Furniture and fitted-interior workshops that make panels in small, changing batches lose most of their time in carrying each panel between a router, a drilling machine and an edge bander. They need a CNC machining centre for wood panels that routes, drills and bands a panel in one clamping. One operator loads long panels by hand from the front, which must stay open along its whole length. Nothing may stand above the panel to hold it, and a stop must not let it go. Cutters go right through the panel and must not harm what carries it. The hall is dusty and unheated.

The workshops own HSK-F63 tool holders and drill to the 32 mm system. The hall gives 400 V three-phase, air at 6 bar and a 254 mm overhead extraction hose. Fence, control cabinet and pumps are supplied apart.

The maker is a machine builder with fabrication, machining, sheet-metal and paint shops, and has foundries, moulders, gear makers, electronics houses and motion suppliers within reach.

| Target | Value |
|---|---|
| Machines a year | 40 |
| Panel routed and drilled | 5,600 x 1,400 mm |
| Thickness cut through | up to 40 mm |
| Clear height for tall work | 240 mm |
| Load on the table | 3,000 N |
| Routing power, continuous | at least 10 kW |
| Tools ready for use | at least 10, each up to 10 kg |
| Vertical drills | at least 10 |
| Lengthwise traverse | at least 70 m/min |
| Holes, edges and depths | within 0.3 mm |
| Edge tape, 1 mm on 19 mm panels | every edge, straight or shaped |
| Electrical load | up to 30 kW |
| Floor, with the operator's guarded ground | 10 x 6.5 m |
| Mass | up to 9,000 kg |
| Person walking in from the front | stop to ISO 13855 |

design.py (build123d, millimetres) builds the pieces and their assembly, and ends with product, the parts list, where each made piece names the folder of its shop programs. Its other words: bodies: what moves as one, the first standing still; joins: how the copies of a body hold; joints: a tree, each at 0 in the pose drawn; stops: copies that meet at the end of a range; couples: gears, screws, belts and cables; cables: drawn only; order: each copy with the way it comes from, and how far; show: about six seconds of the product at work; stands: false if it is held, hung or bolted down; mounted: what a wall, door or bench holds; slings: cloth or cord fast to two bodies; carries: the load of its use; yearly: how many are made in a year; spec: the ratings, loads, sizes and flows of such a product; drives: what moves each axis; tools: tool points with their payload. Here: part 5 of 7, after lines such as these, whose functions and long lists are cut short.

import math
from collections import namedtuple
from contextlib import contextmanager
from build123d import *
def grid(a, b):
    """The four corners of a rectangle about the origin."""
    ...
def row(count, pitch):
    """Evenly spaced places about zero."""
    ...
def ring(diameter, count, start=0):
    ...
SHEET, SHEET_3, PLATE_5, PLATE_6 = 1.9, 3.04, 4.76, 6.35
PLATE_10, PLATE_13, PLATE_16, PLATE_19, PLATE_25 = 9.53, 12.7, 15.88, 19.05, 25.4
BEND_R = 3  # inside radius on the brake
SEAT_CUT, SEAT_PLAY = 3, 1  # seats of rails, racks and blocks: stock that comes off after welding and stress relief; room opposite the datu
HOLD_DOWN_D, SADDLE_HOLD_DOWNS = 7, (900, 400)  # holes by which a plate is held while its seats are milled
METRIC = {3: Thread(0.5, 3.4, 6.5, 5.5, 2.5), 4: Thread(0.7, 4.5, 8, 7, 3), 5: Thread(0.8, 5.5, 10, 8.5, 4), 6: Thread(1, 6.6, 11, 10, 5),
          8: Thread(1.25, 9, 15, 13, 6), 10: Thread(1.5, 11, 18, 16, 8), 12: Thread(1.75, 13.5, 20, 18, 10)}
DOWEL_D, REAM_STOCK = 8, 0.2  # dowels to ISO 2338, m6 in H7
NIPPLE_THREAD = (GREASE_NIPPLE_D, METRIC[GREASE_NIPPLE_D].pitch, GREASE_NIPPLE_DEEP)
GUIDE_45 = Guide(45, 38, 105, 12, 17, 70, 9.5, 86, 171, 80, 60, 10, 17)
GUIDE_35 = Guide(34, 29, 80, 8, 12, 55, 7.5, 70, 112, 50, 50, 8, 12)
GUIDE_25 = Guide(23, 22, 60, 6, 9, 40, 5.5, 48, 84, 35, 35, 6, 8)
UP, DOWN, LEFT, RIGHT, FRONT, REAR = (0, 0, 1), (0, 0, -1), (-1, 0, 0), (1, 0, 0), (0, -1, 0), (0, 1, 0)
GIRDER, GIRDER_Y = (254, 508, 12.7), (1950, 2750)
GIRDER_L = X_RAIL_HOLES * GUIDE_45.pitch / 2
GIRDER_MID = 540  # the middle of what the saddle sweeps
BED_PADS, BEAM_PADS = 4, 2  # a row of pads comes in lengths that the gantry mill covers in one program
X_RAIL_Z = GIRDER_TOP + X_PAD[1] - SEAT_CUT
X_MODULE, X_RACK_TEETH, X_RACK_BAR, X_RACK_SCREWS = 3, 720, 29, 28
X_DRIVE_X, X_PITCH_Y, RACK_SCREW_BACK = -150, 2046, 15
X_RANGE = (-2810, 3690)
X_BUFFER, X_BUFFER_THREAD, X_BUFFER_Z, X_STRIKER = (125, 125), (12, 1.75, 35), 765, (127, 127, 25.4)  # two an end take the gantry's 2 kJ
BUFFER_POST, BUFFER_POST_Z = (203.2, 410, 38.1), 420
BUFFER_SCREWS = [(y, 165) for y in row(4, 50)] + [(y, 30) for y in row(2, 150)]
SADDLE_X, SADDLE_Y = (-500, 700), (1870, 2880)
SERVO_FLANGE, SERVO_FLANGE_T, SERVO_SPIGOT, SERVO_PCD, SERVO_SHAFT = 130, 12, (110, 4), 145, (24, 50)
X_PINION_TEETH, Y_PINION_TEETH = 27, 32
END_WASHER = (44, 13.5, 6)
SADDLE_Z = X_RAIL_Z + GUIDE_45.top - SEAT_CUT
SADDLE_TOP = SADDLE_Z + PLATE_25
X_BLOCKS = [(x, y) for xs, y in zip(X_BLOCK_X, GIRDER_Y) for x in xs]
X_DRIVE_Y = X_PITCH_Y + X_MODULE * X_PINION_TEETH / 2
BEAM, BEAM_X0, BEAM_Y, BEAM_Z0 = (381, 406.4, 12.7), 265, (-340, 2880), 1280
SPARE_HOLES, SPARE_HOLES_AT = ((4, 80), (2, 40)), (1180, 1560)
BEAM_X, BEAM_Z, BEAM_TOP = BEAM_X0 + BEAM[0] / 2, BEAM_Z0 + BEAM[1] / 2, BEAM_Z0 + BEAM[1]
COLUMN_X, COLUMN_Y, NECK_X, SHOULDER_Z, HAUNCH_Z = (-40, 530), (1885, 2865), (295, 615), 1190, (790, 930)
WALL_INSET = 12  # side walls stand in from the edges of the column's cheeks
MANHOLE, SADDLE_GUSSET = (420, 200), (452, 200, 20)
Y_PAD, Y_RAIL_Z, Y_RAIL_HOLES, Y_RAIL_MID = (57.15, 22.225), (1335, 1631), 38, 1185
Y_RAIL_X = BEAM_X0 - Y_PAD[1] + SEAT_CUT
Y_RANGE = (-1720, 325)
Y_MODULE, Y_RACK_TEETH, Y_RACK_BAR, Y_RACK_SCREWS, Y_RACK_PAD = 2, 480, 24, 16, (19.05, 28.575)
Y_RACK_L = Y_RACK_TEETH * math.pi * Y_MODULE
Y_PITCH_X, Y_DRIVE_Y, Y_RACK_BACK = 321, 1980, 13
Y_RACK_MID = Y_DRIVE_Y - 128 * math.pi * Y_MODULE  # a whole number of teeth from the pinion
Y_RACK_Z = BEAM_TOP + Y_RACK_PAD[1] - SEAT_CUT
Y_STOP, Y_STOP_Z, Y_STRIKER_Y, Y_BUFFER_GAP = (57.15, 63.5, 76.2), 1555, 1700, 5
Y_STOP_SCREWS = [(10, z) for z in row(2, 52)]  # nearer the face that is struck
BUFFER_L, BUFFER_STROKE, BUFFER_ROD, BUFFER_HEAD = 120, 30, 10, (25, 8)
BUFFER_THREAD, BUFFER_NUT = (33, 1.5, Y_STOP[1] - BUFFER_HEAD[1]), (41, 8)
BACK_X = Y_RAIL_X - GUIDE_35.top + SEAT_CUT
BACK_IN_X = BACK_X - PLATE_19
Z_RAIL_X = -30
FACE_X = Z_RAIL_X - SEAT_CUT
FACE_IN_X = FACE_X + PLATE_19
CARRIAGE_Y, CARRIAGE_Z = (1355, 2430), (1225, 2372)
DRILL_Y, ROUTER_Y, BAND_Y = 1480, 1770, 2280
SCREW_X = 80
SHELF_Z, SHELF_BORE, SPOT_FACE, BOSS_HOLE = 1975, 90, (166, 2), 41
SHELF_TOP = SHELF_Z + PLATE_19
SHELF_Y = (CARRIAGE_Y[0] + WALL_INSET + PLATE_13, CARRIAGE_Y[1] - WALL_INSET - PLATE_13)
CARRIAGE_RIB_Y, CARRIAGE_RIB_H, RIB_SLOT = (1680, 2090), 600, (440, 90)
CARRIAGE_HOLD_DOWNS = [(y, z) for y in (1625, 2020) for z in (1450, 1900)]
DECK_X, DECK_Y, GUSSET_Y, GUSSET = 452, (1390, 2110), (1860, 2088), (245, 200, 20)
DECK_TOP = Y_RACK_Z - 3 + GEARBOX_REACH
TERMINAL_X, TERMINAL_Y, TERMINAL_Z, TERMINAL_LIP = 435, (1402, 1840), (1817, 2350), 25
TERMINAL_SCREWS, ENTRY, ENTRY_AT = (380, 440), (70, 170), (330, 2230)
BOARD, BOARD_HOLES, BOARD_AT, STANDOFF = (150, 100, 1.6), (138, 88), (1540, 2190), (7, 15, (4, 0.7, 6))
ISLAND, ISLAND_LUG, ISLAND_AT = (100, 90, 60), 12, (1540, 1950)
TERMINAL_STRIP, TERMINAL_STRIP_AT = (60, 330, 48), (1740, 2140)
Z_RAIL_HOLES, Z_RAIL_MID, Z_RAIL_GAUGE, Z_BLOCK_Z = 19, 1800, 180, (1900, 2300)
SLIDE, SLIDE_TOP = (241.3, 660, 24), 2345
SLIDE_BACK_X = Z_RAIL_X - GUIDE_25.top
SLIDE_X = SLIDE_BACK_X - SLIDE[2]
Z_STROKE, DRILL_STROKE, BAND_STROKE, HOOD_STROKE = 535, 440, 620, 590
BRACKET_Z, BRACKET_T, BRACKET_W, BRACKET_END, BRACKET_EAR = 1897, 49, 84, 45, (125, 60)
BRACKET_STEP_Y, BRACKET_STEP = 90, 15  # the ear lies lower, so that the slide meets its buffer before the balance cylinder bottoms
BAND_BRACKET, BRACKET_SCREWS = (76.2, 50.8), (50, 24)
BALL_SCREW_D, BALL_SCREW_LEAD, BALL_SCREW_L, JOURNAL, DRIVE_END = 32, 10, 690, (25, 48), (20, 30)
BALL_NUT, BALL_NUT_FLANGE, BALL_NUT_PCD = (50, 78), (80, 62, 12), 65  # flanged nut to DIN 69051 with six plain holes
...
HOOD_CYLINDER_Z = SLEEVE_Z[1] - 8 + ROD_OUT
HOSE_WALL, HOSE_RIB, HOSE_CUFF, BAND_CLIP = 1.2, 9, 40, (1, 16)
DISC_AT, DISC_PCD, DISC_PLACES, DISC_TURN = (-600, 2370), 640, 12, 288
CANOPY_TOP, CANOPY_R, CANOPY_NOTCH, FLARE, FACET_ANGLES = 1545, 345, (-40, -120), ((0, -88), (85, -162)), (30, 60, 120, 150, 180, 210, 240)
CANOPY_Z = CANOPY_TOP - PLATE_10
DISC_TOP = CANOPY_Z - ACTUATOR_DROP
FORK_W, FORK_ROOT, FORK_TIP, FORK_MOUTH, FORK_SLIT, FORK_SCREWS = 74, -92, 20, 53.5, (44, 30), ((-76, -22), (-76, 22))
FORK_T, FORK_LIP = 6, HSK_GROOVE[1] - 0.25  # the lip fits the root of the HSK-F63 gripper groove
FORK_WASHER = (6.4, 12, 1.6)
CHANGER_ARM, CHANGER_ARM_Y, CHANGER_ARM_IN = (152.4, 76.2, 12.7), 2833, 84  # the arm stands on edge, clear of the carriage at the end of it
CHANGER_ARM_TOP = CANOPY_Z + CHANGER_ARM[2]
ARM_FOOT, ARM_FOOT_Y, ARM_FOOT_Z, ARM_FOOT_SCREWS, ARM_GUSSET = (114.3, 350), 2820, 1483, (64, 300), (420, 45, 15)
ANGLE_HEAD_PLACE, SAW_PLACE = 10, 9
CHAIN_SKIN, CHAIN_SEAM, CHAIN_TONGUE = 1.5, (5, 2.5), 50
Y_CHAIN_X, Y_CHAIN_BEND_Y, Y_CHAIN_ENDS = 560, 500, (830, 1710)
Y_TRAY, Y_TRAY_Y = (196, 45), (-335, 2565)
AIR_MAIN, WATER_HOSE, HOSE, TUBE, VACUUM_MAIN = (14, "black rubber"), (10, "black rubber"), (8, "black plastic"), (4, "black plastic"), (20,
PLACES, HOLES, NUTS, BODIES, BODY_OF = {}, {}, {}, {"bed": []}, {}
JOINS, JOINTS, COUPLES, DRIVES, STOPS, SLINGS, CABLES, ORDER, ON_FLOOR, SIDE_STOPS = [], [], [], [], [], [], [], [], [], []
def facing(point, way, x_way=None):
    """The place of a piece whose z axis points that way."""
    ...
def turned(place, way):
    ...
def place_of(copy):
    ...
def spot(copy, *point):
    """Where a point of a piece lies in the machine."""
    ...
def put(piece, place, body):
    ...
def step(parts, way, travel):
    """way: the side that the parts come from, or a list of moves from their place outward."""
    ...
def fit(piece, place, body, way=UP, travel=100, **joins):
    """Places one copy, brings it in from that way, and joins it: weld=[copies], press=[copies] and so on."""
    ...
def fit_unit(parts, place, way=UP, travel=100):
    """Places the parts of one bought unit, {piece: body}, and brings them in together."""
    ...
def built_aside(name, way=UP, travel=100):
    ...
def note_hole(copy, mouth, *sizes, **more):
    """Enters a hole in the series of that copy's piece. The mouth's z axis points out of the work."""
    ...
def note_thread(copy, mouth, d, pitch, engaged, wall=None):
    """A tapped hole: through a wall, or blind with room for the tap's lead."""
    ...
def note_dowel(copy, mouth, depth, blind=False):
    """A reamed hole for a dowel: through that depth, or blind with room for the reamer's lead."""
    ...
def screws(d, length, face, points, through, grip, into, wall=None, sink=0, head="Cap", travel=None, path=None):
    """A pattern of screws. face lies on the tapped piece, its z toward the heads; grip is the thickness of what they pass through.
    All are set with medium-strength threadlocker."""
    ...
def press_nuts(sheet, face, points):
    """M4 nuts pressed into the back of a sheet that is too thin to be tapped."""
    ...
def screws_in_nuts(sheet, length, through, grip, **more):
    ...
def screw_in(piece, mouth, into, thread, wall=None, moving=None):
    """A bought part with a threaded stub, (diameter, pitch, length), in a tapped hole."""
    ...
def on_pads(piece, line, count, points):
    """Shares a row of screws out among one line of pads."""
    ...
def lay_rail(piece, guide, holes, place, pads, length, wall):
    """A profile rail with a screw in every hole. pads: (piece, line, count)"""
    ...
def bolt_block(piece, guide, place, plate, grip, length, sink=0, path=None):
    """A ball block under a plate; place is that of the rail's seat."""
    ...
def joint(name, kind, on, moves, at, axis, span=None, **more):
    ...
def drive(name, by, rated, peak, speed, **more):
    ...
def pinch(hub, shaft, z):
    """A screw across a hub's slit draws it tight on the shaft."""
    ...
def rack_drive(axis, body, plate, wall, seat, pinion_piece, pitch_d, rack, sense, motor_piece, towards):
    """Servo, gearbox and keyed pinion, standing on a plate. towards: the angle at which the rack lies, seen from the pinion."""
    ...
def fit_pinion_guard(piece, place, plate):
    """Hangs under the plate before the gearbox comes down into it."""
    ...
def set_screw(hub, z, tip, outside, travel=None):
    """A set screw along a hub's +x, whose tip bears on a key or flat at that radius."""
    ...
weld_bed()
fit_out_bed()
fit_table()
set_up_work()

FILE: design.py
# ---------------------------------------------------------------- layout of the column and beam: X axis

def weld_column():
    """Saddle, column and beam in one weldment. It is stress relieved; then block seats and pads are milled."""
    mid_y, deck_z = sum(COLUMN_Y) / 2, SHOULDER_Z - WALL_INSET - PLATE_13
    saddle = fit("Saddle", Pos(SADDLE_X[0], SADDLE_Y[0], SADDLE_Z), "column")
    for x, y in grid(*SADDLE_HOLD_DOWNS):
        note_hole(saddle, Pos(sum(SADDLE_X) / 2 + x, mid_y + y, SADDLE_TOP), HOLD_DOWN_D, PLATE_25)
    webs = [fit("Column web", facing((x, mid_y, SADDLE_TOP), RIGHT), "column", weld=[saddle]) for x in (NECK_X[0] + WALL_INSET, COLUMN_X[1] - PLATE_13)]
    wall = fit("Column left wall", facing((COLUMN_X[0] + WALL_INSET, mid_y, SADDLE_TOP), RIGHT), "column", weld=[saddle])
    for y in GIRDER_Y:
        fit("Saddle gusset", facing((COLUMN_X[0] + WALL_INSET, y, SADDLE_TOP), REAR, LEFT), "column", UP, 500, weld=[saddle, wall])
        for x, way in zip(SADDLE_X, (LEFT, RIGHT)):
            fit("X striker", facing((x, y, X_BUFFER_Z), way), "column", way, weld=[saddle])
    shoulder = fit("Column shoulder", Pos(COLUMN_X[0] + WALL_INSET, mid_y, deck_z), "column", UP, 150, weld=[wall, webs[0]])
    cheeks = [fit("Column cheek", facing((0, y, SADDLE_TOP), FRONT), "column", way, weld=[saddle, wall, shoulder, *webs])
              for y, way in ((COLUMN_Y[0] + PLATE_19, FRONT), (COLUMN_Y[1], REAR))]
    beam = fit("Beam", Pos(BEAM_X, BEAM_Y[0], BEAM_Z) * Rot(Z=90), "column", weld=cheeks + webs)
    for y in row(*SPARE_HOLES[0]):  # tapped holes for accessories
        for z in row(*SPARE_HOLES[1]):
            note_thread(beam, facing((BEAM_X0, SPARE_HOLES_AT[0] + y, SPARE_HOLES_AT[1] + z), LEFT), 8, METRIC[8].pitch, BEAM[2], BEAM[2])
    for y, way in zip(BEAM_Y, (FRONT, REAR)):
        fit("Beam cap", facing((BEAM_X, y, BEAM_Z), way), "column", way, weld=[beam])
    for z in Y_RAIL_Z:
        for y in row(BEAM_PADS, Y_RAIL_HOLES * GUIDE_35.pitch / BEAM_PADS):
            fit("Y rail pad", facing((BEAM_X0, Y_RAIL_MID + y, z), LEFT), "column", LEFT, weld=[beam])
    for y in row(BEAM_PADS, Y_RACK_L / BEAM_PADS):
        fit("Y rack pad", Pos(Y_PITCH_X - Y_RACK_BACK, Y_RACK_MID - y, BEAM_TOP) * Rot(Z=90), "column", weld=[beam])
    fit("Y chain tray", Pos(Y_CHAIN_X, Y_TRAY_Y[0], BEAM_TOP) * Rot(Z=90), "column", weld=[beam])


def fit_column():
    with built_aside("column", RIGHT, GIRDER_MID + GIRDER_L - SADDLE_X[0] + 50):
        weld_column()
        for x, y in X_BLOCKS:
            manholes = [(0, 0, MANHOLE[1]), (0, sum(COLUMN_Y) / 2 - y, 0), (SADDLE_X[1] + 100 - x, 0, 0)]
            bolt_block("X block", GUIDE_45, Pos(x, y, X_RAIL_Z), "Saddle-1", PLATE_25 - SEAT_CUT, 35, path=manholes if x > COLUMN_X[0] else None)
        for k, z in enumerate(Y_RAIL_Z):
            lay_rail("Y rail", GUIDE_35, Y_RAIL_HOLES, facing((Y_RAIL_X, Y_RAIL_MID, z), LEFT), ("Y rail pad", k, BEAM_PADS), 30, Y_PAD[1] - SEAT_CUT)
        rack = fit("Y rack", Pos(Y_PITCH_X, Y_RACK_MID, Y_RACK_Z) * Rot(Z=-90), "column")
        for pad, points in on_pads("Y rack pad", 0, BEAM_PADS, [(s, -Y_RACK_BACK) for s in row(Y_RACK_SCREWS, Y_RACK_L / Y_RACK_SCREWS)]):
            screws(6, 30, place_of(rack), points, [rack], Y_RACK_BAR, pad, Y_RACK_PAD[1] - SEAT_CUT, sink=7)
        fit_pinion_guard("X pinion guard", Pos(X_DRIVE_X, X_DRIVE_Y, SADDLE_Z), "Saddle-1")
    motor = rack_drive("x", "column", "Saddle-1", PLATE_25, Pos(X_DRIVE_X, X_DRIVE_Y, SADDLE_TOP), "X pinion", X_MODULE * X_PINION_TEETH, "X rack-1", -1, "X servo", -90)
    joint("x", "slide", "bed", "column", (sum(SADDLE_X) / 2, GIRDER_Y[0], SADDLE_Z), RIGHT, X_RANGE)
    drive("x", motor, rated=3200, peak=6500, speed=1333, brake=True)  # 14 and 30 N m through 10:1 on an 81 mm pinion; the brake's 24 N m give 5900 N
    for n, place in enumerate(PLACES["Buffer pad"], 1):
        seat = place * Pos(0, BUFFER_POST_Z - place.position.Z, PLATE_25)
        post = fit("Buffer post", seat, "bed", turned(seat, UP))
        screws(12, 60, seat, BUFFER_SCREWS, [post], BUFFER_POST[2], f"Buffer pad-{n}", PLATE_25)
        screw_in("X buffer", seat * facing((0, X_BUFFER_Z - BUFFER_POST_Z, 0), DOWN), post, X_BUFFER_THREAD, BUFFER_POST[2])


fit_column()


# ---------------------------------------------------------------- layout of the vertical slides: Z, spindle and C

def start_slide(piece, bracket):
    """A slide plate with its four blocks and the bracket by which it hangs."""
    body, y = BODY_OF[bracket], place_of(bracket).position.Y
    slide = fit(piece, facing((SLIDE_BACK_X, y, SLIDE_TOP - SLIDE[1] / 2), LEFT, UP), body)
    for side in row(2, Z_RAIL_GAUGE):
        for z in Z_BLOCK_Z:
            bolt_block("Z block", GUIDE_25, facing((Z_RAIL_X, y + side, z), LEFT, UP), slide, SLIDE[2], 25, sink=6.5)
    step([bracket], RIGHT, 100)
    screws(8, 35, facing((SLIDE_BACK_X, y, BRACKET_Z + BRACKET_T / 2), LEFT), grid(*BRACKET_SCREWS), [slide], SLIDE[2], bracket, sink=9)
    return slide


def fit_slide(build, bracket):
    """Two rails, and the slide run onto them from below with all that it carries."""
    y = place_of(bracket).position.Y
    for side in row(2, Z_RAIL_GAUGE):
        lay_rail("Z rail", GUIDE_25, Z_RAIL_HOLES, facing((Z_RAIL_X, y + side, Z_RAIL_MID), LEFT, UP), ("Carriage face", 0, 1), 25, PLATE_19 - SEAT_CUT)
    with built_aside(BODY_OF[bracket], DOWN, 1200):
        build(bracket)


def from_behind(slide, into, d, points):
    """Screws through a slide from its back; the points are (y from the slide's middle, z)."""
    screws(d, 35, facing((SLIDE_X, place_of(slide).position.Y, 0), RIGHT), points, [slide], SLIDE[2], into, sink=d + 1)


def fit_cradle(slide, piece, x, z, thickness, cheek_piece, back_screws):
    """A plate that stands out from a slide, braced by two cheeks."""
    body, y = BODY_OF[slide], place_of(slide).position.Y
    plate = fit(piece, Pos(x, y, z), body, LEFT)
    from_behind(slide, plate, 10, [(s, z + thickness / 2) for s in EDGE_SCREWS])
    for side in row(2, SLIDE[0] - PLATE_19):
        cheek = fit(cheek_piece, facing((SLIDE_X, y + side, z + thickness), REAR, LEFT), body, LEFT, 500)
        screws(8, 45, facing((SLIDE_X, y + side, z + thickness), DOWN, LEFT), [(s, 0) for s in CHEEK_SCREWS], [plate], thickness, cheek, sink=9)
        from_behind(slide, cheek, 8, [(side, z + thickness + s) for s in back_screws])
    return plate


def fit_tool(at, body, way, travel, **joins):
    with built_aside(f"tool {len(PLACES.get('Tool holder', [])) + 1}", way, travel):
        holder = fit("Tool holder", at, body, **joins)
        fit("Router cutter", at * Pos(0, 0, -HOLDER_L - CUTTER_OUT), body, DOWN, 50, press=[holder])  # a collet grips it


def fit_hood_roof(plate):
    """With the sleeve's mouth, its ears and its brush, roof and apron shut the cutter in."""
    body, axis = BODY_OF[plate], Pos(SPINDLE_X, ROUTER_Y, 0)
    posts = [screw_in("Roof standoff", axis * facing((x, y, CRADLE_Z), DOWN), plate, ROOF_POST[2]) for x, y in ROOF_POSTS]
    with built_aside("hood roof", DOWN, 200):
        roof = fit("Hood roof", axis * Pos(Z=ROOF_Z), body)
        apron = fit("Hood apron", Pos(ROOF_X[1], ROUTER_Y + ROOF_W / 2, ROOF_Z - ROOF_LIP) * Rot(Z=-90), body, RIGHT)
        screws(5, 8, place_of(apron) * facing((ROOF_W / 2, 0, CURTAIN_RAIL[1] / 2), FRONT), [(s, 0) for s in row(2, 0.75 * ROOF_W)], [roof], SHEET, apron, CURTAIN_RAIL[0], head="Button")
    for post in posts:
        screws(6, 12, place_of(post) * Pos(Z=ROOF_POST[1]), [(0, 0)], [roof], SHEET, post, 14, head="Button")


def build_router(bracket):
    slide = start_slide("Router slide", bracket)
    plate = fit_cradle(slide, "Cradle plate", SPINDLE_X, CRADLE_Z, CRADLE_T, "Cradle cheek", CHEEK_BACK_SCREWS)
    axis = Pos(SPINDLE_X, ROUTER_Y, 0)
    outer, inner = fit_unit({"C outer ring": "router slide", "C inner ring": "c ring"}, axis * Pos(Z=CRADLE_Z + C_SEAT), DOWN)
    screws(8, 30, place_of(outer) * facing((0, 0, 0), DOWN), ring(C_BEARING_PCD[1], 6), [outer], C_BEARING[2], plate, sink=9)
    gear = fit("C ring", axis * Pos(Z=C_GEAR_Z), "c ring", DOWN)
    screws(8, 60, place_of(inner) * facing((0, 0, -C_BEARING[2]), DOWN), ring(C_BEARING_PCD[0], 6), [gear], C_HUB[1] + C_FACE + C_COLLAR[1], inner, C_BEARING[2], sink=12)
    for x, y in C_SOCKETS:
        note_hole(gear, axis * facing((x, y, C_GEAR_Z - C_COLLAR[1]), DOWN), *C_SOCKET[:2])
    servo = fit_unit({"C servo": "router slide", "C servo shaft": "c pinion"}, axis * Pos(C_CENTRES, 0, CRADLE_TOP), UP, 400)
    screws(6, 25, place_of(servo[0]), grid(SMALL_HOLES, SMALL_HOLES), servo[:1], SMALL_FLANGE[1], plate)
    pinion = fit("C pinion", axis * Pos(C_CENTRES, 0, C_GEAR_Z), "c pinion", DOWN)
    set_screw(pinion, (C_FACE + C_PINION_HUB[1]) / 2, SMALL_SHAFT / 2 + SMALL_KEY[1] - 0.3, C_PINION_HUB[0] / 2)
    motor = fit_unit({"Spindle motor": "router slide", "Spindle shaft": "spindle"}, axis * Pos(Z=CRADLE_TOP), UP, 400)
    screws(8, 35, place_of(motor[0]), ring(SPINDLE_PCD, 6, 30), motor[:1], SPINDLE_FLANGE[1], plate)
    fit_hood_roof(plate)
    fit_tool(axis * Pos(Z=SPINDLE_NOSE_Z), "spindle", DOWN, 60, press=[motor[1]])  # the drawbar pulls the taper tight
    joint("spindle", "hinge", "router slide", "spindle", spot(motor[0], 0, 0, 0), UP)
    drive("spindle", motor, rated=10, peak=15, speed=144000)
    joint("c", "hinge", "router slide", "c ring", spot(outer, 0, 0, 0), UP, (-180, 180))
    joint("c pinion", "hinge", "router slide", "c pinion", spot(servo[0], 0, 0, 0), UP)
    COUPLES.append({"follows": "c pinion", "drive": "c", "ratio": -C_RING_TEETH / C_PINION_TEETH, "between": [pinion, gear]})
    drive("c", servo, rated=80, peak=160, speed=280)


def fit_cylinder(piece, place, stands_on, thickness, pulls, depth, length=35, reserve=0):
    """An air cylinder on a plate, screwed from below, with its rod screwed into what it carries and locked by a nut. reserve: how far the rod can still go in."""
    rod_at = place * Pos(Z=-reserve)
    with built_aside(f"{BODY_OF[pulls]} cylinder", UP, 500):
        unit = put(piece, place, BODY_OF[stands_on]), put(f"{piece} rod", rod_at, BODY_OF[pulls])
        step(unit, UP, 100)
        fit("Rod nut", rod_at * Pos(Z=-ROD_OUT), BODY_OF[pulls], DOWN, 40)
    note_thread(pulls, rod_at * Pos(Z=-ROD_OUT), *ROD_THREAD[:2], ROD_SHOULDER + ROD_THREAD[2] - ROD_OUT, depth)
    screws(8, length, place * facing((0, 0, 0), DOWN), grid(CYLINDER_HOLES, CYLINDER_HOLES), [stands_on], thickness, unit[0], 18)
    return unit


def fit_z_stop(y, stroke):
    top = BRACKET_Z - stroke - Z_STOP_GAP - Z_BUFFER[1]
    stop = fit("Z stop", Pos(FACE_IN_X, y, top), "carriage", DOWN, 300)
    screws(8, 35, facing((FACE_IN_X, y, top - Z_STOP[2] / 2), LEFT), [(s, 0) for s in row(2, Z_STOP_SCREWS)], ["Carriage face-1"], PLATE_19, stop)
    screw_in("Z buffer", place_of(stop) * Pos(X=Z_STOP[0] / 2), stop, Z_BUFFER_THREAD)


def fit_screw_drive(name, body, y, stroke, build):
    """Lantern, bearing and balance cylinder on the shelf, then the slide. The ball screw comes up through its bracket,
    which lies on the nut's flange; coupling and braked servo follow."""
    shelf, spin = "Carriage shelf-1", f"{name} screw"
    seat = Pos(SCREW_X, y, SHELF_TOP - SPOT_FACE[1])
    with built_aside(f"{name} bearing", UP, 450):
        lantern = fit("Lantern", seat * Rot(Z=LANTERN_TURN), "carriage")
        outer, inner = fit_unit({"Thrust outer ring": "carriage", "Thrust inner ring": spin}, seat * Pos(Z=LANTERN_FLOOR), UP, 160)
        screws(6, 40, place_of(outer), ring(THRUST_PCD, 4, 45), [outer], THRUST[2], lantern, LANTERN_FLOOR + LANTERN_PILOT, travel=160)
    screws(8, 35, seat * facing((0, 0, 0), DOWN), ring(SERVO_PCD, 4, 45), [shelf], PLATE_19 - SPOT_FACE[1], lantern)
    screw_in("Z buffer", facing((Z_BUFFER_X, y, SHELF_Z), DOWN), shelf, Z_BUFFER_THREAD, PLATE_19 - SPOT_FACE[1])
    bracket = put("Nut bracket", Pos(SCREW_X, y, BRACKET_Z), body)
    fit_cylinder("Air cylinder", Pos(SCREW_X, y + BRACKET_EAR[0], SHELF_TOP), shelf, PLATE_19, bracket, BRACKET_T - BRACKET_STEP, reserve=BRACKET_STEP)
    fit_slide(build, bracket)
    screw, nut = put("Ball screw", place_of(outer), spin), put("Ball nut", place_of(bracket), body)
    step([screw, nut], DOWN, 900)
    screws(8, 30, place_of(nut) * facing((0, 0, 0), DOWN), BALL_NUT_HOLES, [nut], BALL_NUT_FLANGE[2], bracket)
    fit("Lock nut", place_of(outer) * Pos(Z=THRUST[2]), spin, UP, 140)
    coupling = fit("Coupling", place_of(lantern) * Pos(Z=COUPLING_Z), spin, UP, 120)
    servo = fit_unit({"Servo": "carriage", "Servo rotor": spin}, seat * Pos(Z=LANTERN_H) * Rot(Z=180), UP, 300)
    screws(8, 25, place_of(servo[0]), ring(SERVO_PCD, 4, 45), servo[:1], SERVO_FLANGE_T, lantern)
    for shaft, z in zip((screw, servo[1]), COUPLING_PINCH_Z):
        pinch(coupling, shaft, z)
    fit_z_stop(y, stroke)
    joint(name, "slide", "carriage", body, (SLIDE_BACK_X, y, Z_BLOCK_Z[0]), UP, (-stroke, 0))
    joint(spin, "hinge", "carriage", spin, spot(outer, 0, 0, 0), UP)
    COUPLES.append({"follows": spin, "drive": name, "ratio": -360 / BALL_SCREW_LEAD, "between": [screw, nut], "unit": True})
    drive(name, servo, rated=3600, peak=6800, speed=500, brake=True)  # 6.4 and 12 N m on a lead of 10


# ---------------------------------------------------------------- layout of the drill block

def fit_drill_hood(gusset, guide, cheek):
    body = "drill slide"
    with built_aside("drill hood", DOWN, 450):
        end = fit("Drill hood end", Pos(HOOD_X[1], HOOD_Y + SHEET, HOOD_END_Z), body)
        press_nuts(end, facing((HOOD_X[1], HOOD_Y + SHEET, 0), FRONT), HOOD_EDGE_SCREWS)
        with built_aside("drill hood shell", FRONT, 350):
            front = fit("Drill hood front", Pos(HOOD_X[1], HOOD_Y, HOOD_Z[0]), body)
            side = fit("Drill hood side", Pos(HOOD_X[0], HOOD_Y, HOOD_Z[0]), body, LEFT, 300, weld=[front])
            roof = fit("Drill hood roof", Pos(HOOD_X[0], HOOD_Y, HOOD_STEP[1]), body, UP, 200, weld=[side])
            fit("Hose spigot", Pos(*BRANCH_AT, HOOD_STEP[1] + SHEET), body, UP, 200, weld=[roof])
        screws_in_nuts(end, 8, front, SHEET, head="Button")
        curtain = fit("Drill curtain", Pos(HOOD_X[0] + SHEET, HOOD_Y + SHEET, HOOD_Z[0]), body, DOWN)
        for x in CURTAIN_SCREW_X:
            screws(5, 8, facing((x, HOOD_Y + SHEET, HOOD_Z[0] + CURTAIN_RAIL[1] / 2), FRONT), [(0, 0)], [front if x > HOOD_STEP[0] else side], SHEET, curtain, CURTAIN_RAIL[0], head="Button")
    screws(6, 12, facing((HOOD_X[1] + HOOD_TAB / 2, DRILL_Y - CASE_W / 2 - PLATE_19, 0), FRONT), [(0, z) for z in HOOD_SCREW_Z], [end], SHEET, gusset, PLATE_19, head="Button")
    for z, into, wall in zip(HOOD_REAR_SCREW_Z, (guide, cheek), (None, PLATE_19)):
        screws(6, 12, facing((HOOD_REAR_SCREW_X, HOOD_REAR_Y, z), REAR), [(0, 0)], [side], SHEET, into, wall, head="Button")

def build_drill_frame(slide):
    """Case, cheeks and guide plate are dowelled to one another; two gussets brace them against the slide."""
    body, at, guide_top = "drill slide", Pos(DRILL_X, DRILL_Y, 0), GUIDE_PLATE_Z + GUIDE_PLATE_T
    case = fit("Gear case", at * Pos(Z=CASE_Z), body, LEFT)
    from_behind(slide, case, 10, [(s, CASE_Z + CASE_T / 2) for s in EDGE_SCREWS])
    cheeks = [fit("Drill cheek", at * facing((GUIDE_PLATE_L / 2 - CASE_END, y, (guide_top + CASE_Z) / 2), FRONT), body, DOWN) for y in CASE_CHEEK_Y]
    lines, (upper, lower) = [at * Pos(x, y) for x, y in zip(CASE_DOWEL_X, CASE_CHEEK_Y)], CASE_DOWELS
    for cheek, line, y in zip(cheeks, lines, CASE_CHEEK_Y):
        fit(f"Dowel {DOWEL_D}x{upper}", line * Pos(Z=CASE_TOP + LID_T - upper), body, press=[case, cheek])  # it guides the lid on, too
        screws(8, 50, at * Pos(0, y, CASE_Z), [(x, 0) for x in CASE_SCREW_X], [case], CASE_T, cheek, sink=9)
        fit(f"Dowel {DOWEL_D}x{lower}", line * Pos(Z=guide_top - lower / 2), body, DOWN, press=[cheek])
        note_dowel(case, line * Pos(Z=CASE_TOP), CASE_T)
        note_dowel(cheek, line * Pos(Z=CASE_Z), upper - LID_T - CASE_T, True)
        note_dowel(cheek, line * facing((0, 0, guide_top), DOWN), lower / 2, True)
    with built_aside("guide plate", DOWN):
        guide = fit("Guide plate", at * Pos(Z=GUIDE_PLATE_Z), body)
        for way, z in ((DOWN, GUIDE_PLATE_Z + NEEDLE_IN), (UP, guide_top - NEEDLE_IN - NEEDLE[2])):
            for x, y in DRILLS:
                fit("Needle bearing", at * Pos(x, y, z), body, way, 30, press=[guide])
    gussets = []
    for cheek, line, y, way in zip(cheeks, lines, CASE_CHEEK_Y, (FRONT, REAR)):
        note_dowel(guide, line * Pos(Z=guide_top), lower / 2, True)
        screws(8, 110, at * facing((0, y, guide_top), DOWN), [(x, 0) for x in CASE_SCREW_X], [guide], GUIDE_PLATE_T, cheek, sink=9)
        side = way[1] * (CASE_W + PLATE_19) / 2
        gussets.append(fit("Drill gusset", facing((SLIDE_X, DRILL_Y + side, DRILL_GUSSET[0][1]), REAR, LEFT), body, way))
        from_behind(slide, gussets[-1], 8, [(side, z) for z in GUSSET_BACK_SCREWS])
        for (out, z), into, wall in [((out, CASE_Z + CASE_T / 2), case, None) for out in GUSSET_CASE_SCREWS] + [(GUSSET_CHEEK_SCREW, cheek, PLATE_19)]:
            screws(10, 35, facing((SLIDE_X - out, DRILL_Y + way[1] * CASE_W / 2, z), way), [(0, 0)], gussets[-1:], PLATE_19, into, wall)
    return case, gussets[0], guide, cheeks[1]


def fit_spindle(n, axis):
    """A drill spindle goes in from below, and its thrust cup on from above. The cup's screw is captive; the key reaches it through the rod's thread."""
    name, quill = f"drill spindle {n}", f"drill {n}"
    with built_aside(name, DOWN, 400):
        spindle = fit("Drill spindle", axis * Pos(Z=DRILL_SPINDLE_Z), name)
        fit("Drill bit", place_of(spindle), name, DOWN, 30)  # right- and left-hand by turns
        set_screw(spindle, BIT_SHANK[1] / 2, BIT_FLAT, NEEDLE[0] / 2)
    shoulder = place_of(spindle) * Pos(Z=DRILL_SPINDLE_L)
    with built_aside(f"thrust cup {n}"):
        fit_unit({"Cup bearing outer": quill, "Cup bearing inner": name}, shoulder)
        screws(5, 12, shoulder * Pos(Z=SPINDLE_TIP[1]), [(0, 0)], [], CUP_BEARING[2] - SPINDLE_TIP[1], spindle, head="Button")
        cup = fit("Thrust cup", shoulder, quill, UP, 30)
        fit("Circlip", shoulder, quill, DOWN, 30, snap=[cup])
    note_thread(cup, shoulder * Pos(Z=CUP_H), *PISTON_STUB, CUP_H - CUP_BEARING[2] - CUP_RELIEF[1])
    note_hole(cup, shoulder * facing((CUP_D / 2, 0, CUP_H - TOMMY_HOLE[1]), RIGHT), *TOMMY_HOLE, drilled=TOMMY_HOLE[1] + 0.5)  # for a pin spanner
    return spindle


def fit_gear(piece, place, body):
    """A gear with a ball bearing pressed on each journal."""
    with built_aside(body):
        gear = fit(piece, place, body)
        for way, z in ((DOWN, -CASE_POCKET / 2 - GEAR_BEARING[2]), (UP, CASE_POCKET / 2)):
            _, inner = fit_unit({"Gear bearing outer": "drill slide", "Gear bearing inner": body}, place * Pos(Z=z), way, 20)
            JOINS.append([inner, gear, "press"])
    joint(body, "hinge", "drill slide", body, place.position, UP)
    return gear


def build_drill_block(bracket):
    body, at = "drill slide", Pos(DRILL_X, DRILL_Y, 0)
    case, gusset, guide, cheek = build_drill_frame(start_slide("Drill slide", bracket))

    # Neighbouring gears stand half a tooth apart, and turn opposite ways.
    gear_z, axes, gears = CASE_TOP - CASE_POCKET / 2, [], []
    for n, (x, y) in enumerate(DRILLS, 1):
        axes.append(at * Pos(x, y) * Rot(Z=round((x + y) / DRILL_PITCH) % 2 * 180 / DRILL_TEETH))
        gears.append(fit_gear("Drill gear", axes[-1] * Pos(Z=gear_z), f"drill gear {n}"))
    idler = fit_gear("Idler gear", at * Pos(IDLER_X, 0, gear_z), "idler")
    motor_at = at * Pos(DRIVER_X, 0, CASE_TOP + LID_T)
    with built_aside("gear lid", UP, 650):
        lid = fit("Gear lid", at * Pos(Z=CASE_TOP), body)
        motor = put("Drill motor", motor_at, body), put("Drill motor shaft", motor_at * Rot(Z=180 / DRIVER_TEETH), "drill rotor")
        step(motor, UP, 70)
        screws(8, 20, motor_at * facing((0, 0, 0), DOWN), ring(MOTOR_PCD, 4, 45), [lid], LID_T, motor[0], 14, sink=9)
        driver = fit("Driver gear", place_of(motor[1]) * Pos(Z=-DRIVER_HUB[1]), "drill rotor", DOWN, 60, press=motor[1:])
        posts = [fit("Piston post", at * Pos(x, y, PISTON_BLOCK_Z - PISTON_POST[1] / 2), body) for x, y in PISTON_BLOCK_SCREWS]
        for post in posts:
            screws(6, 25, place_of(post) * facing((0, 0, -PISTON_POST[1] / 2 - POST_TIP[1]), DOWN), [(0, 0)], [lid], LID_T - POST_TIP[1], post, sink=6.5)
    screws(6, 30, at * Pos(Z=CASE_TOP), LID_SCREWS, [lid], LID_T, case)
    for x, y in zip(CASE_DOWEL_X, CASE_CHEEK_Y):
        note_dowel(lid, at * Pos(x, y, CASE_TOP + LID_T), LID_T)
        note_thread(lid, at * Pos(JACKING_X, y, CASE_TOP + LID_T), 8, METRIC[8].pitch, LID_T, LID_T)  # for a screw that jacks the lid off its dowel
    screw_in("Grease nipple", at * Pos(*LID_NIPPLE_AT, CASE_TOP + LID_T), lid, NIPPLE_THREAD, LID_T)
    screw_in("Grease nipple", at * facing((-CASE_END, CASE_NIPPLE_Y, gear_z), LEFT), case, NIPPLE_THREAD, CASE_END - GEAR_ROOM[0] / 2)
    spindles = [fit_spindle(n, axis) for n, axis in enumerate(axes, 1)]
    block = fit("Piston block", at * Pos(Z=PISTON_BLOCK_Z), body, [(0, 0, 10), (-350, 0, 0)])
    for post in posts:
        screws(6, 35, place_of(post) * Pos(Z=PISTON_POST[1] / 2 + POST_TIP[1]), [(0, 0)], [block], PISTON_BLOCK_T - POST_TIP[1], post)

    joint("drilling", "hinge", body, "drill rotor", motor_at.position, UP)
    drive("drilling", motor, rated=5, peak=11, speed=17100)
    COUPLES.append({"follows": "idler", "drive": "drilling", "ratio": -DRIVER_TEETH / IDLER_TEETH, "between": [idler, driver]})
    for (x, y), gear in reversed(list(zip(DRILLS, gears))):
        toward = (x, y - math.copysign(DRILL_PITCH, y)) if y else (x + DRILL_PITCH, 0)
        before = gears[DRILLS.index(toward)] if toward in DRILLS else idler
        COUPLES.append({"follows": BODY_OF[gear], "drive": BODY_OF[before], "ratio": -IDLER_TEETH / DRILL_TEETH if before == idler else -1, "between": [gear, before]})
    for n, (axis, spindle, gear) in enumerate(zip(axes, spindles, gears), 1):  # rod and cup meet in the open, between lid and piston block
        quill, seat = f"drill {n}", axis * Pos(Z=PISTON_BLOCK_Z + PISTON_BLOCK_T)
        cylinder = fit_unit({"Drill cylinder": body, "Drill cylinder rod": quill}, seat, UP, 200)
        note_thread(block, seat, *PISTON_THREAD, PISTON_BLOCK_T)
        joint(quill, "slide", body, quill, seat.position, UP, (-DRILL_LIFT, 0))
        joint(BODY_OF[spindle], "hinge", quill, BODY_OF[spindle], spot(spindle, 0, 0, DRILL_SPINDLE_L), UP)
        COUPLES.append({"follows": BODY_OF[spindle], "drive": BODY_OF[gear], "ratio": 1, "between": [spindle, gear]})
        drive(quill, cylinder, rated=270, peak=270, speed=400)

    wall_y = DRILL_Y - CASE_W / 2
    with built_aside("drill valves", FRONT, 200):
        cover = fit("Valve cover", Pos(sum(VALVE_COVER_X) / 2, wall_y, VALVE_COVER_Z[0]), body)
        island = fit("Valve island", facing((VALVE_ISLAND_AT[0], wall_y, VALVE_ISLAND_AT[1]), REAR), body, REAR, 300)
        screws(4, 10, place_of(island), [(0, y) for y in row(2, ISLAND[1] + ISLAND_LUG)], [island], 6, cover, PLATE_5)
    screws(6, 16, facing((0, wall_y, CASE_Z + CASE_T / 2), FRONT), [(x, 0) for x in VALVE_COVER_SCREW_X], [cover], PLATE_5, case, head="Button")
    fit_drill_hood(gusset, guide, cheek)


# ---------------------------------------------------------------- layout of the banding unit

def hang_actuator(name, plate, thickness, length, place, turn, span=None):
    """A rotary actuator under a plate, screwed from above."""
    unit = put("Rotary actuator", place, BODY_OF[plate]), put("Rotary actuator flange", place * Rot(Z=turn), name)
    step(unit, DOWN, 300)
    screws(8, length, place, ring(ACTUATOR_PCD[0], 4, 45), [plate], thickness, unit[0], 18)
    joint(name, "hinge", BODY_OF[plate], name, spot(unit[0], 0, 0, -ACTUATOR[1]), UP, span)
    drive(name, unit, rated=100, peak=200, speed=180)
    return unit[1]


def bolt_to_actuator(flange, through, grip, length):
    screws(8, length, place_of(flange) * facing((0, 0, -ACTUATOR[1] - ACTUATOR_OUTPUT[1]), DOWN), ring(ACTUATOR_PCD[1], 4, 45), through, grip, flange, 24)


def fit_roller_motor(name, seat, through, length, bore):
    """A gear motor over the deck, screwed from below."""
    motor, grip = fit_unit({"Roller motor": "band swivel", "Roller motor shaft": name}, seat), seat.position.Z - DECK_Z
    for copy in through:
        note_hole(copy, seat, bore, grip)
    screws(4, length, seat * facing((0, 0, 0), DOWN), [(0, s) for s in row(2, GEAR_MOTOR_HOLES)], through, grip, motor[0], 10, sink=4.5)
    joint(name, "hinge", "band swivel", name, seat.position, UP)
    drive(name, motor, rated=2.5, peak=5, speed=1260)


def build_band_deck():
    """The tape runs along -x: between feed and pinch roller, past the knife, between glue and counter roller, to the pressure roller
    on the swivel axis. The panel's edge crosses that line at BAND_ANGLE, so that it draws a fresh end into the nip by itself."""
    body, under = "band swivel", Pos(BAND_X, BAND_Y, DECK_Z)
    deck = fit("Band deck", under, body)
    beside = (FEED_ROLLER_D + TAPE_T) / 2
    for name, piece, x, y in (("pressure roller", "Pressure roller", 0, 0), ("pinch roller", "Pinch roller", FEED_X, TAPE_Y - beside + NIP),
                              ("counter roller", "Pinch roller", GLUE_X, TAPE_Y + beside - NIP)):
        stud, _ = screw_in(f"{piece} stud", under * facing((x, y, 0), DOWN), deck, ROLLER_STUD, PLATE_13, {piece: name})
        joint(name, "hinge", body, name, spot(stud, 0, 0, ROLLER_L / 2), UP)
    seat = under * Pos(FEED_X, TAPE_Y + beside, PLATE_13) * Rot(Z=45)
    fit_roller_motor("feed roller", seat, [deck], 16, GEAR_MOTOR_SHAFT[0] + 4)
    roller = fit("Driven roller", seat * Pos(Z=ROLLER_Z - seat.position.Z), "feed roller", DOWN)
    set_screw(roller, ROLLER_L - 10, GEAR_MOTOR_FLAT, FEED_ROLLER_D / 2)
    pot_at = under * Pos(GLUE_X, TAPE_Y - beside, -POT_WASHER[2])
    over_pot = pot_at * Pos(Z=POT_WASHER[2] + PLATE_13)
    spacer = fit("Motor spacer", over_pot * Rot(Z=270), body)
    fit_roller_motor("glue roller", place_of(spacer) * Pos(Z=MOTOR_SPACER[1]), [deck, spacer], 50, MOTOR_SPACER[0])
    roller = fit("Glue roller", pot_at * Rot(Z=270) * Pos(Z=-GLUE_TREAD), "glue roller", DOWN, 150)
    set_screw(roller, GLUE_SET_SCREW_Z - place_of(roller).position.Z, GEAR_MOTOR_FLAT, GLUE_HUB[0] / 2, MOTOR_SPACER_D)
    note_hole(spacer, place_of(spacer) * facing((MOTOR_SPACER_D / 2, 0, GLUE_SET_SCREW_Z - over_pot.position.Z), RIGHT), SET_SCREW[0] + 2, MOTOR_SPACER_D / 2 - GEAR_MOTOR_FLAT)
    guide = fit("Tape guide", under * Pos(TAPE_GUIDE_X, TAPE_Y), body, DOWN)
    screws(5, 12, place_of(guide) * facing((-TAPE_GUIDE_SCREWS[0], 0, 0), DOWN), [(0, s) for s in row(2, TAPE_GUIDE_SCREWS[1])], [guide], SHEET, deck, PLATE_13, head="Button")
    step([put("Pot washer", pot_at * Pos(*point), body) for point in POT_SCREWS], DOWN, 100)
    pot = fit("Glue pot", pot_at, body, DOWN)
    screws(6, 30, pot_at, POT_SCREWS, [deck], PLATE_13 + POT_WASHER[2], pot)
    for place, d in ((over_pot * Pos(*FILLER_AT), FILLER_D), (over_pot * Pos(*HEATER_AT), HEATER_WAY), (under * Pos(*KNIFE_LEAD_AT, PLATE_13), 2 * HOSE[0])):
        note_hole(deck, place, d, PLATE_13)
    screw_in("Glue heater", pot_at * Pos(*HEATER_AT), pot, HEATER_THREAD)
    barrel_at = under * Pos(KNIFE_X - KNIFE_ROD / 2, TAPE_Y - TAPE_T / 2 + KNIFE_STROKE + KNIFE[0], -KNIFE_SPACER[2] - KNIFE_CYLINDER[2] / 2)
    spacer = fit("Knife spacer", barrel_at * Pos(0, KNIFE_CYLINDER[1] / 2, KNIFE_CYLINDER[2] / 2), body, DOWN)
    with built_aside("knife", DOWN):
        cylinder = fit_unit({"Knife cylinder": body, "Knife rod": "knife"}, barrel_at)
        knife = fit("Knife", barrel_at * facing((KNIFE_ROD / 2, -KNIFE[0], 0), RIGHT), "knife", RIGHT)
        screws(4, 12, place_of(knife), [(0.75 * KNIFE[0], z) for z in row(2, KNIFE[1] / 2)], [knife], KNIFE[2], cylinder[1], KNIFE_ROD, head="Button")
    screws(6, 50, place_of(spacer), grid(*KNIFE_CYLINDER_HOLES), [deck, spacer], PLATE_13 + KNIFE_SPACER[2], cylinder[0], 12)
    anvil = fit("Anvil", under * Pos(KNIFE_X, TAPE_Y - (TAPE_T + ANVIL[1]) / 2), body, DOWN)
    screws(8, 30, place_of(anvil), [(0, 0)], [deck], PLATE_13, anvil)  # set against the knife within the play of its hole
    joint("knife", "slide", body, "knife", barrel_at.position, FRONT, (0, KNIFE_STROKE))
    drive("knife", cylinder, rated=1100, peak=1100, speed=300)
    return deck


def build_banding_unit(bracket):
    body, axis = "band swivel", Pos(BAND_X, BAND_Y, 0)
    slide = start_slide("Band slide", bracket)
    plate = fit_cradle(slide, "Band plate", BAND_X, BAND_PLATE_Z, CRADLE_T, "Band cheek", BAND_CHEEK_BACK_SCREWS)
    flange = hang_actuator(body, plate, CRADLE_T, 50, axis * Pos(Z=BAND_PLATE_Z) * Rot(Z=90), 0, (-180, 180))
    yoke = fit("Band yoke", axis * Pos(Z=YOKE_Z), body, DOWN, 300)
    bolt_to_actuator(flange, [yoke], PLATE_13, 25)
    with built_aside("tape carrier", DOWN, 300):
        carrier = fit("Coil plate", axis * Pos(Z=COIL_PLATE_Z), body)
        arbor = fit("Coil arbor", axis * Pos(Z=COIL_PLATE_Z + PLATE_10), body)
        screws(6, 16, place_of(arbor) * facing((0, 0, 0), DOWN), [(0, 0)], [carrier], PLATE_10, arbor, COIL_ARBOR[1], head="Button")
        fit("Tape coil", place_of(arbor), body, rests=[carrier])  # later coils slide in from the side, between two spacers
        spacers = [fit("Coil spacer", place_of(arbor) * Pos(x, y), body) for x, y in BAND_POSTS]
    posts = [fit("Band post", axis * Pos(x, y, DECK_Z + PLATE_13), body, DOWN, 200) for x, y in BAND_POSTS]
    for post, spacer, point in zip(posts, spacers, BAND_POSTS):
        screws(8, 90, axis * Pos(Z=COIL_PLATE_Z), [point], [yoke, spacer, carrier], YOKE_Z + PLATE_13 - COIL_PLATE_Z, post)
    with built_aside("band deck", DOWN, 200):
        deck = build_band_deck()
    for post, (x, y) in zip(posts, BAND_POSTS):
        screws(8, 30, axis * facing((x, y, DECK_Z + PLATE_13), DOWN), [(0, 0)], [deck], PLATE_13, post)


# ---------------------------------------------------------------- layout of the extraction

def fit_flap(halves):
    """The flap's square spindle sits in the socket of a bush on one wall and in that of the actuator on the other."""
    def on_wall(side, way, housing, hub):
        seat = facing((TRUNK_X[side], ROUTER_Y, FLAP_Z), way)
        unit = fit_unit({housing: "carriage", hub: "flap"}, seat, way)
        screws_in_nuts(halves[side], 10, unit[0], FLAP_FLANGE[2], travel=100)
        return unit

    on_wall(1, RIGHT, "Flap bearing", "Flap bush")
    spindle = fit("Flap spindle", Pos(TRUNK_MID, ROUTER_Y, FLAP_Z), "flap", LEFT, 320)
    actuator = on_wall(0, LEFT, "Flap actuator", "Flap actuator hub")
    flap = fit("Flap", Pos(TRUNK_MID, ROUTER_Y, FLAP_Z - FLAP_BAR / 2), "flap", DOWN, 1100)
    screws(3, 16, place_of(flap), [(x, 0) for x in row(3, FLAP_FIXING_PITCH)], [spindle], FLAP_BAR, flap, SHEET_3)
    joint("flap", "hinge", "carriage", "flap", (TRUNK_X[0], ROUTER_Y, FLAP_Z), RIGHT, (0, 90))
    drive("flap", actuator, rated=5, peak=6, speed=300)


def fit_extraction():
    body, middle = "carriage", Pos(TRUNK_MID, ROUTER_Y, 0)
    cylinder_at = middle * Pos(0, TRUNK_W / 2 + HOOD_CYLINDER_OUT, HOOD_CYLINDER_Z)
    with built_aside("trunk", UP, 1200):
        halves = []
        for x, way, turn in zip(TRUNK_X, (LEFT, RIGHT), (0, 180)):
            with built_aside(f"trunk half {len(halves) + 1}", way, 300):
                halves.append(fit("Trunk half", middle * Pos(Z=TRUNK_Z[0]) * Rot(Z=turn), body, weld=halves))
                press_nuts(halves[-1], facing((x, ROUTER_Y, FLAP_Z), way), [(0, s) for s in row(2, FLAP_SCREW_PITCH)])
        top = middle * Pos(Z=TRUNK_Z[1] + SHEET)
        floor = fit("Manifold floor", top, body, weld=halves)
        roof = fit("Manifold roof", top, body, weld=[floor])
        for x, way in zip(row(2, MANIFOLD_X[1] - MANIFOLD_X[0] - SHEET), (LEFT, RIGHT)):
            fit("Manifold side", top * facing((x, 0, 0), RIGHT), body, way, weld=[floor, roof])
        collar = fit("Duct collar", middle * Pos(Z=MANIFOLD_TOP), body, weld=[roof])
        for z in COLLAR_BAND_Z:
            fit("Collar band", place_of(collar) * Pos(Z=z), body, UP, COLLAR_L + 10, weld=[collar])
        spigot = fit("Hose spigot", Pos(*BRANCH_AT, TRUNK_Z[1] - BRANCH_SPIGOT_L), body, DOWN, 1100, weld=[floor])
        arms = [fit(piece, Pos(FACE_X, ROUTER_Y + y, ARM_SCREW_Z[0]), body, way, 400, weld=[half])
                for piece, y, way, half in zip(("Front trunk arm", "Rear trunk arm"), row(2, TRUNK_W), (FRONT, REAR), halves)]
        fit("Trunk shroud", Pos(ARM_OUTLINE[0][0], ROUTER_Y, ARM_OUTLINE[0][1]), body, LEFT, weld=arms)
        stay = fit("Trunk stay", Pos(FACE_X, ROUTER_Y + TRUNK_W / 2 + SHEET_3, STAY_Z), body, REAR, weld=arms[1:])
        lug = fit("Cylinder lug", cylinder_at, body, REAR, weld=arms[1:])
        fit_flap(halves)
        pull = put("Sleeve lug", cylinder_at * Pos(Z=-ROD_OUT), "hood")
        cylinder = fit_cylinder("Air cylinder", cylinder_at * Rot(Z=90), lug, PLATE_10, pull, PLATE_19, 25)
        with built_aside("hood", DOWN, 700):
            foot = Pos(sum(SLEEVE_X) / 2, ROUTER_Y, SLEEVE_Z[0])
            sleeve = [fit("Sleeve half", foot, "hood")]
            fit("Sleeve filler", Pos(SLEEVE_X[0] + SHEET, ROUTER_Y, SLEEVE_Z[1]), "hood", weld=sleeve)
            sleeve.append(fit("Rear sleeve half", foot * Rot(Z=180), "hood", RIGHT, 300, weld=sleeve))
            ears = [fit("Hood ear", facing((EAR_X[0], ROUTER_Y + y, SLEEVE_Z[0]), FRONT), "hood", way, weld=[half])
                    for y, way, half in zip(row(2, SLEEVE_W + SHEET), (FRONT, REAR), sleeve)]
            step([pull], REAR, 100)
            JOINS.append([pull, sleeve[1], "weld"])
            for x in row(2, HOOD_LUG[0] - 20):
                fit("Sleeve gusset", facing(spot(pull, x, SLEEVE_PLAY + SHEET - HOOD_CYLINDER_OUT, -PLATE_19), LEFT), "hood", REAR, weld=[pull, sleeve[1]])
            fit("Hood wiper", middle * Pos(Z=SLEEVE_Z[1]), "hood", glue=sleeve)
            brush = fit("Hood brush", Pos(EAR_X[1], ROUTER_Y, SLEEVE_Z[0]), "hood", DOWN)
            for ear, y, way in zip(ears, row(2, SLEEVE_W), (FRONT, REAR)):
                screws(5, 8, facing((0, ROUTER_Y + y, SLEEVE_Z[0] + CURTAIN_RAIL[1] / 2), way), [(x, 0) for x in BRUSH_SCREW_X], [ear], SHEET, brush, CURTAIN_RAIL[0], head="Button")
        # The rod keeps the sleeve from cocking on the trunk, and its washer ends the stroke before the sleeve runs off.
        bush = fit("Hood bush", cylinder_at * Pos(X=HOOD_ROD_X), body, UP, 800)
        screws(5, 16, place_of(bush), ring(HOOD_BUSH_PCD, 4, 45), [bush], HOOD_BUSH_FLANGE[1], lug, PLATE_10, travel=800)
        rod = fit("Hood rod", place_of(pull) * Pos(X=HOOD_ROD_X), "hood", UP, 800)
        note_hole(lug, place_of(bush), ROD_HOLE, PLATE_10)
        screws(12, 40, place_of(rod) * facing((0, 0, 0), DOWN), [(0, 0)], [pull], PLATE_19, rod, 28)
        washer = fit("End washer", place_of(rod) * Pos(Z=HOOD_ROD_L), "hood")
        screws(12, 30, place_of(washer), [(0, 0)], [], END_WASHER[2], rod, 28)
    for arm, y in zip(arms, row(2, TRUNK_W + 2 * ARM_SCREW_OUT)):
        screws(8, 20, facing((FACE_X, ROUTER_Y + y, 0), LEFT, UP), [(z, 0) for z in ARM_SCREW_Z], [arm], SHEET_3, "Carriage face-1", PLATE_19)
    screws(8, 20, place_of(stay) * facing((0, 0, 0), LEFT), STAY_SCREWS, [stay], SHEET_3, "Carriage face-1", PLATE_19)
    joint("hood", "slide", body, "hood", cylinder_at.position, UP, (-HOOD_STROKE, 0))
    STOPS.append({"joint": "hood", "at": -HOOD_STROKE, "between": [washer, bush]})
    drive("hood", cylinder, rated=990, peak=990, speed=400)
    return collar, spigot


def fit_hoses(collar, spigot):
    low = HOOD_STEP[1] + SHEET + BRANCH_SPIGOT_L - HOSE_CUFF
    with built_aside("branch hose", FRONT, 300):
        hose = fit("Branch hose", Pos(*BRANCH_AT, low), "carriage", press=[spigot, "Hose spigot-1"])  # its cuffs are pushed on and clipped
        fit("Branch clip", place_of(spigot) * Pos(Z=HOSE_CUFF / 2), "carriage", UP, 60, clamp=[hose])
    SLINGS.append([hose, "carriage", "drill slide"])
    cuff = place_of(collar) * Pos(Z=COLLAR_L - HOSE_CUFF)
    with built_aside("main hose", UP, 300):
        hose = fit("Main hose", cuff, "carriage", press=[collar])
        fit("Main clip", cuff * Pos(Z=HOSE_CUFF / 2) * Rot(Z=-90), "carriage", DOWN, 300, clamp=[hose])


# ---------------------------------------------------------------- layout of the tool changer

def fit_changer():
    body, centre = "column", Pos(*DISC_AT, 0)
    root_x = BEAM_X0 - PLATE_19
    with built_aside("changer", LEFT, 1000):
        foot = fit("Changer foot", facing((BEAM_X0, ARM_FOOT_Y, ARM_FOOT_Z), LEFT), body)
        arm = fit("Changer arm", Pos(root_x, CHANGER_ARM_Y, CHANGER_ARM_TOP - CHANGER_ARM[0] / 2) * Rot(Z=180) * Rot(X=90), body, LEFT, weld=[foot])
        fit("Changer gusset", facing((root_x, CHANGER_ARM_Y, CHANGER_ARM_TOP - CHANGER_ARM[0]), FRONT, LEFT), body, DOWN, 300, weld=[foot, arm])
        jib = fit("Changer jib", Pos(DISC_AT[0], DISC_AT[1] + CHANGER_ARM_IN, CANOPY_Z - CHANGER_ARM[1] / 2) * Rot(Z=90), body, FRONT, weld=[arm])
        canopy = fit("Canopy", centre * Pos(Z=CANOPY_Z), body, weld=[jib])
        for angle in FACET_ANGLES:
            fit("Canopy facet", centre * Rot(Z=angle) * Pos(CANOPY_R, 0, CANOPY_Z), body, DOWN, 300, weld=[canopy])
        flange = hang_actuator("tool disc", canopy, PLATE_10, 25, centre * Pos(Z=CANOPY_Z), DISC_TURN)
        wheel = centre * Rot(Z=DISC_TURN) * Pos(Z=DISC_TOP)
        with built_aside("magazine", DOWN, 300):
            disc = fit("Tool disc", wheel * Pos(Z=-PLATE_13), "tool disc")
            hub = fit("Spacer hub", wheel, "tool disc")
            for k in range(DISC_PLACES):  # place 0 is empty: its tool is in the spindle
                pocket = wheel * Rot(Z=360 * k / DISC_PLACES) * Pos(DISC_PCD / 2, 0)
                fork = fit("Tool fork", pocket, "tool disc")
                step([put("Fork washer", pocket * Pos(x, y, FORK_T), "tool disc") for x, y in FORK_SCREWS], UP, 20)
                screws(6, 16, pocket, FORK_SCREWS, [fork], FORK_T + FORK_WASHER[2], disc, PLATE_13)
                seat, outward = pocket * Pos(Z=FORK_LIP - HSK_GROOVE[1] / 2 + HSK_GROOVE_Z), turned(pocket, RIGHT)
                if k in (ANGLE_HEAD_PLACE, SAW_PLACE):
                    fit("Saw head" if k == SAW_PLACE else "Angle head", seat, "tool disc", outward, snap=[fork])
                elif k:
                    fit_tool(seat, "tool disc", outward, 100, snap=[fork])
        bolt_to_actuator(flange, [disc, hub], HUB_L + PLATE_13, 80)
    screws(12, 35, place_of(foot), grid(*ARM_FOOT_SCREWS), [foot], PLATE_19, "Beam-1", BEAM[2])


# ---------------------------------------------------------------- layout of the carriage: Y axis

def weld_carriage():
    """It is stress relieved; then the seats of rails, blocks and lanterns are milled."""
    body, (y0, y1), z0 = "carriage", CARRIAGE_Y, CARRIAGE_Z[0]
    back = fit("Carriage back", facing((BACK_IN_X, y0, z0), RIGHT), body)
    shelf = fit("Carriage shelf", Pos(SCREW_X, SHELF_Y[0], SHELF_Z), body, LEFT, weld=[back])
    ribs = [fit("Carriage rib", facing((FACE_IN_X, y, SHELF_Z - CARRIAGE_RIB_H), FRONT), body, LEFT, 250, weld=[back, shelf]) for y in CARRIAGE_RIB_Y]
    sides = [fit("Carriage side", facing((FACE_IN_X, y, z0), FRONT), body, LEFT, 250, weld=[back, shelf]) for y in (SHELF_Y[0], SHELF_Y[1] + PLATE_13)]
    face = fit("Carriage face", facing((FACE_X, y0, z0), RIGHT), body, LEFT, weld=sides + ribs + [shelf])
    for plate, x in ((face, FACE_IN_X), (back, BACK_X)):
        for y, z in CARRIAGE_HOLD_DOWNS:
            note_hole(plate, facing((x, y, z), RIGHT), HOLD_DOWN_D, PLATE_19)
    deck = fit("Carriage deck", Pos(BACK_X, DECK_Y[0], DECK_TOP - PLATE_19), body, RIGHT, weld=[back])
    for y in GUSSET_Y:
        fit("Deck gusset", facing((BACK_X, y + PLATE_13 / 2, DECK_TOP), FRONT), body, RIGHT, 300, weld=[back, deck])
    fit("Y striker", facing((BACK_X, Y_STRIKER_Y, Y_STOP_Z), RIGHT), body, RIGHT, 300, weld=[back])
    fit("Chain arm", Pos(BACK_IN_X, Y_CHAIN_ENDS[1] + CHAIN_TONGUE / 2, CARRIAGE_Z[1]), body, weld=[back])
    return back

def fit_terminal_box(back):
    body, mid = "carriage", (BACK_X, sum(TERMINAL_Y) / 2, sum(TERMINAL_Z) / 2)
    with built_aside("terminal box", FRONT, 550):
        tray = fit("Terminal tray", Pos(mid), body)
        press_nuts(tray, facing((TERMINAL_X - SHEET, *mid[1:]), RIGHT), grid(TERMINAL_SCREWS[0], TERMINAL_Z[1] - TERMINAL_Z[0] - TERMINAL_LIP - 7))
        end = fit("Terminal end", facing((BACK_X, TERMINAL_Y[1] - SHEET - BEND_R, mid[2]), FRONT), body, REAR, weld=[tray])
        entry = fit("Cable entry", facing((ENTRY_AT[0], spot(end, 0, 0, -PLATE_5)[1], ENTRY_AT[1]), REAR), body, REAR)
        screws(4, 16, place_of(entry), [(x, 0) for x in row(2, ENTRY[0] + 20)], [entry], 10, end, PLATE_5)
    screws(6, 12, facing(mid, RIGHT), grid(*TERMINAL_SCREWS), [tray], SHEET, back, PLATE_19, head="Button")
    floor = facing((BACK_X + SHEET, 0, 0), RIGHT)
    board_at = floor * Pos(*BOARD_AT)
    posts = [fit("Standoff", board_at * Pos(x, y), body, RIGHT, 300) for x, y in grid(*BOARD_HOLES)]
    board = fit("Valve board", board_at * Pos(Z=STANDOFF[1]), body, RIGHT, 300)
    for post, point in zip(posts, grid(*BOARD_HOLES)):
        note_hole(tray, place_of(post), METRIC[4].clear, SHEET)
        note_thread(back, place_of(post) * Pos(Z=-SHEET), *STANDOFF[2])
        screws(4, 8, place_of(board), [point], [], BOARD[2], post, 8)
    for piece, at, length in (("Valve island", ISLAND_AT, ISLAND[1]), ("Terminal strip", TERMINAL_STRIP_AT, TERMINAL_STRIP[1])):
        unit = fit(piece, floor * Pos(*at), body, RIGHT, 300)
        screws(4, 16, floor * Pos(*at, -SHEET), [(0, z) for z in row(2, length + ISLAND_LUG)], [unit, tray], 6 + SHEET, back, travel=300)
    cover = fit("Terminal cover", Pos(mid), body, RIGHT, 300)
    screws_in_nuts(tray, 8, cover, SHEET, head="Button")


def fit_y_stop(side):
    y = Y_STRIKER_Y + Y_RANGE[side > 0] + side * (Y_STOP[1] + Y_BUFFER_GAP + BUFFER_STROKE)
    stop = fit("Y stop", facing((BEAM_X0, y, Y_STOP_Z), LEFT, (0, -side, 0)), "column", LEFT)
    screws(10, 60, place_of(stop), Y_STOP_SCREWS, [stop], Y_STOP[0], "Beam-1", BEAM[2], sink=10)
    mouth = place_of(stop) * facing((-Y_STOP[1] / 2, 0, Y_STOP[0] / 2 + 2), LEFT)
    note_thread(stop, mouth, *BUFFER_THREAD, Y_STOP[1])
    fit("Buffer", mouth, "column", turned(mouth, UP), Y_STOP[1] + BUFFER_STROKE + 10)
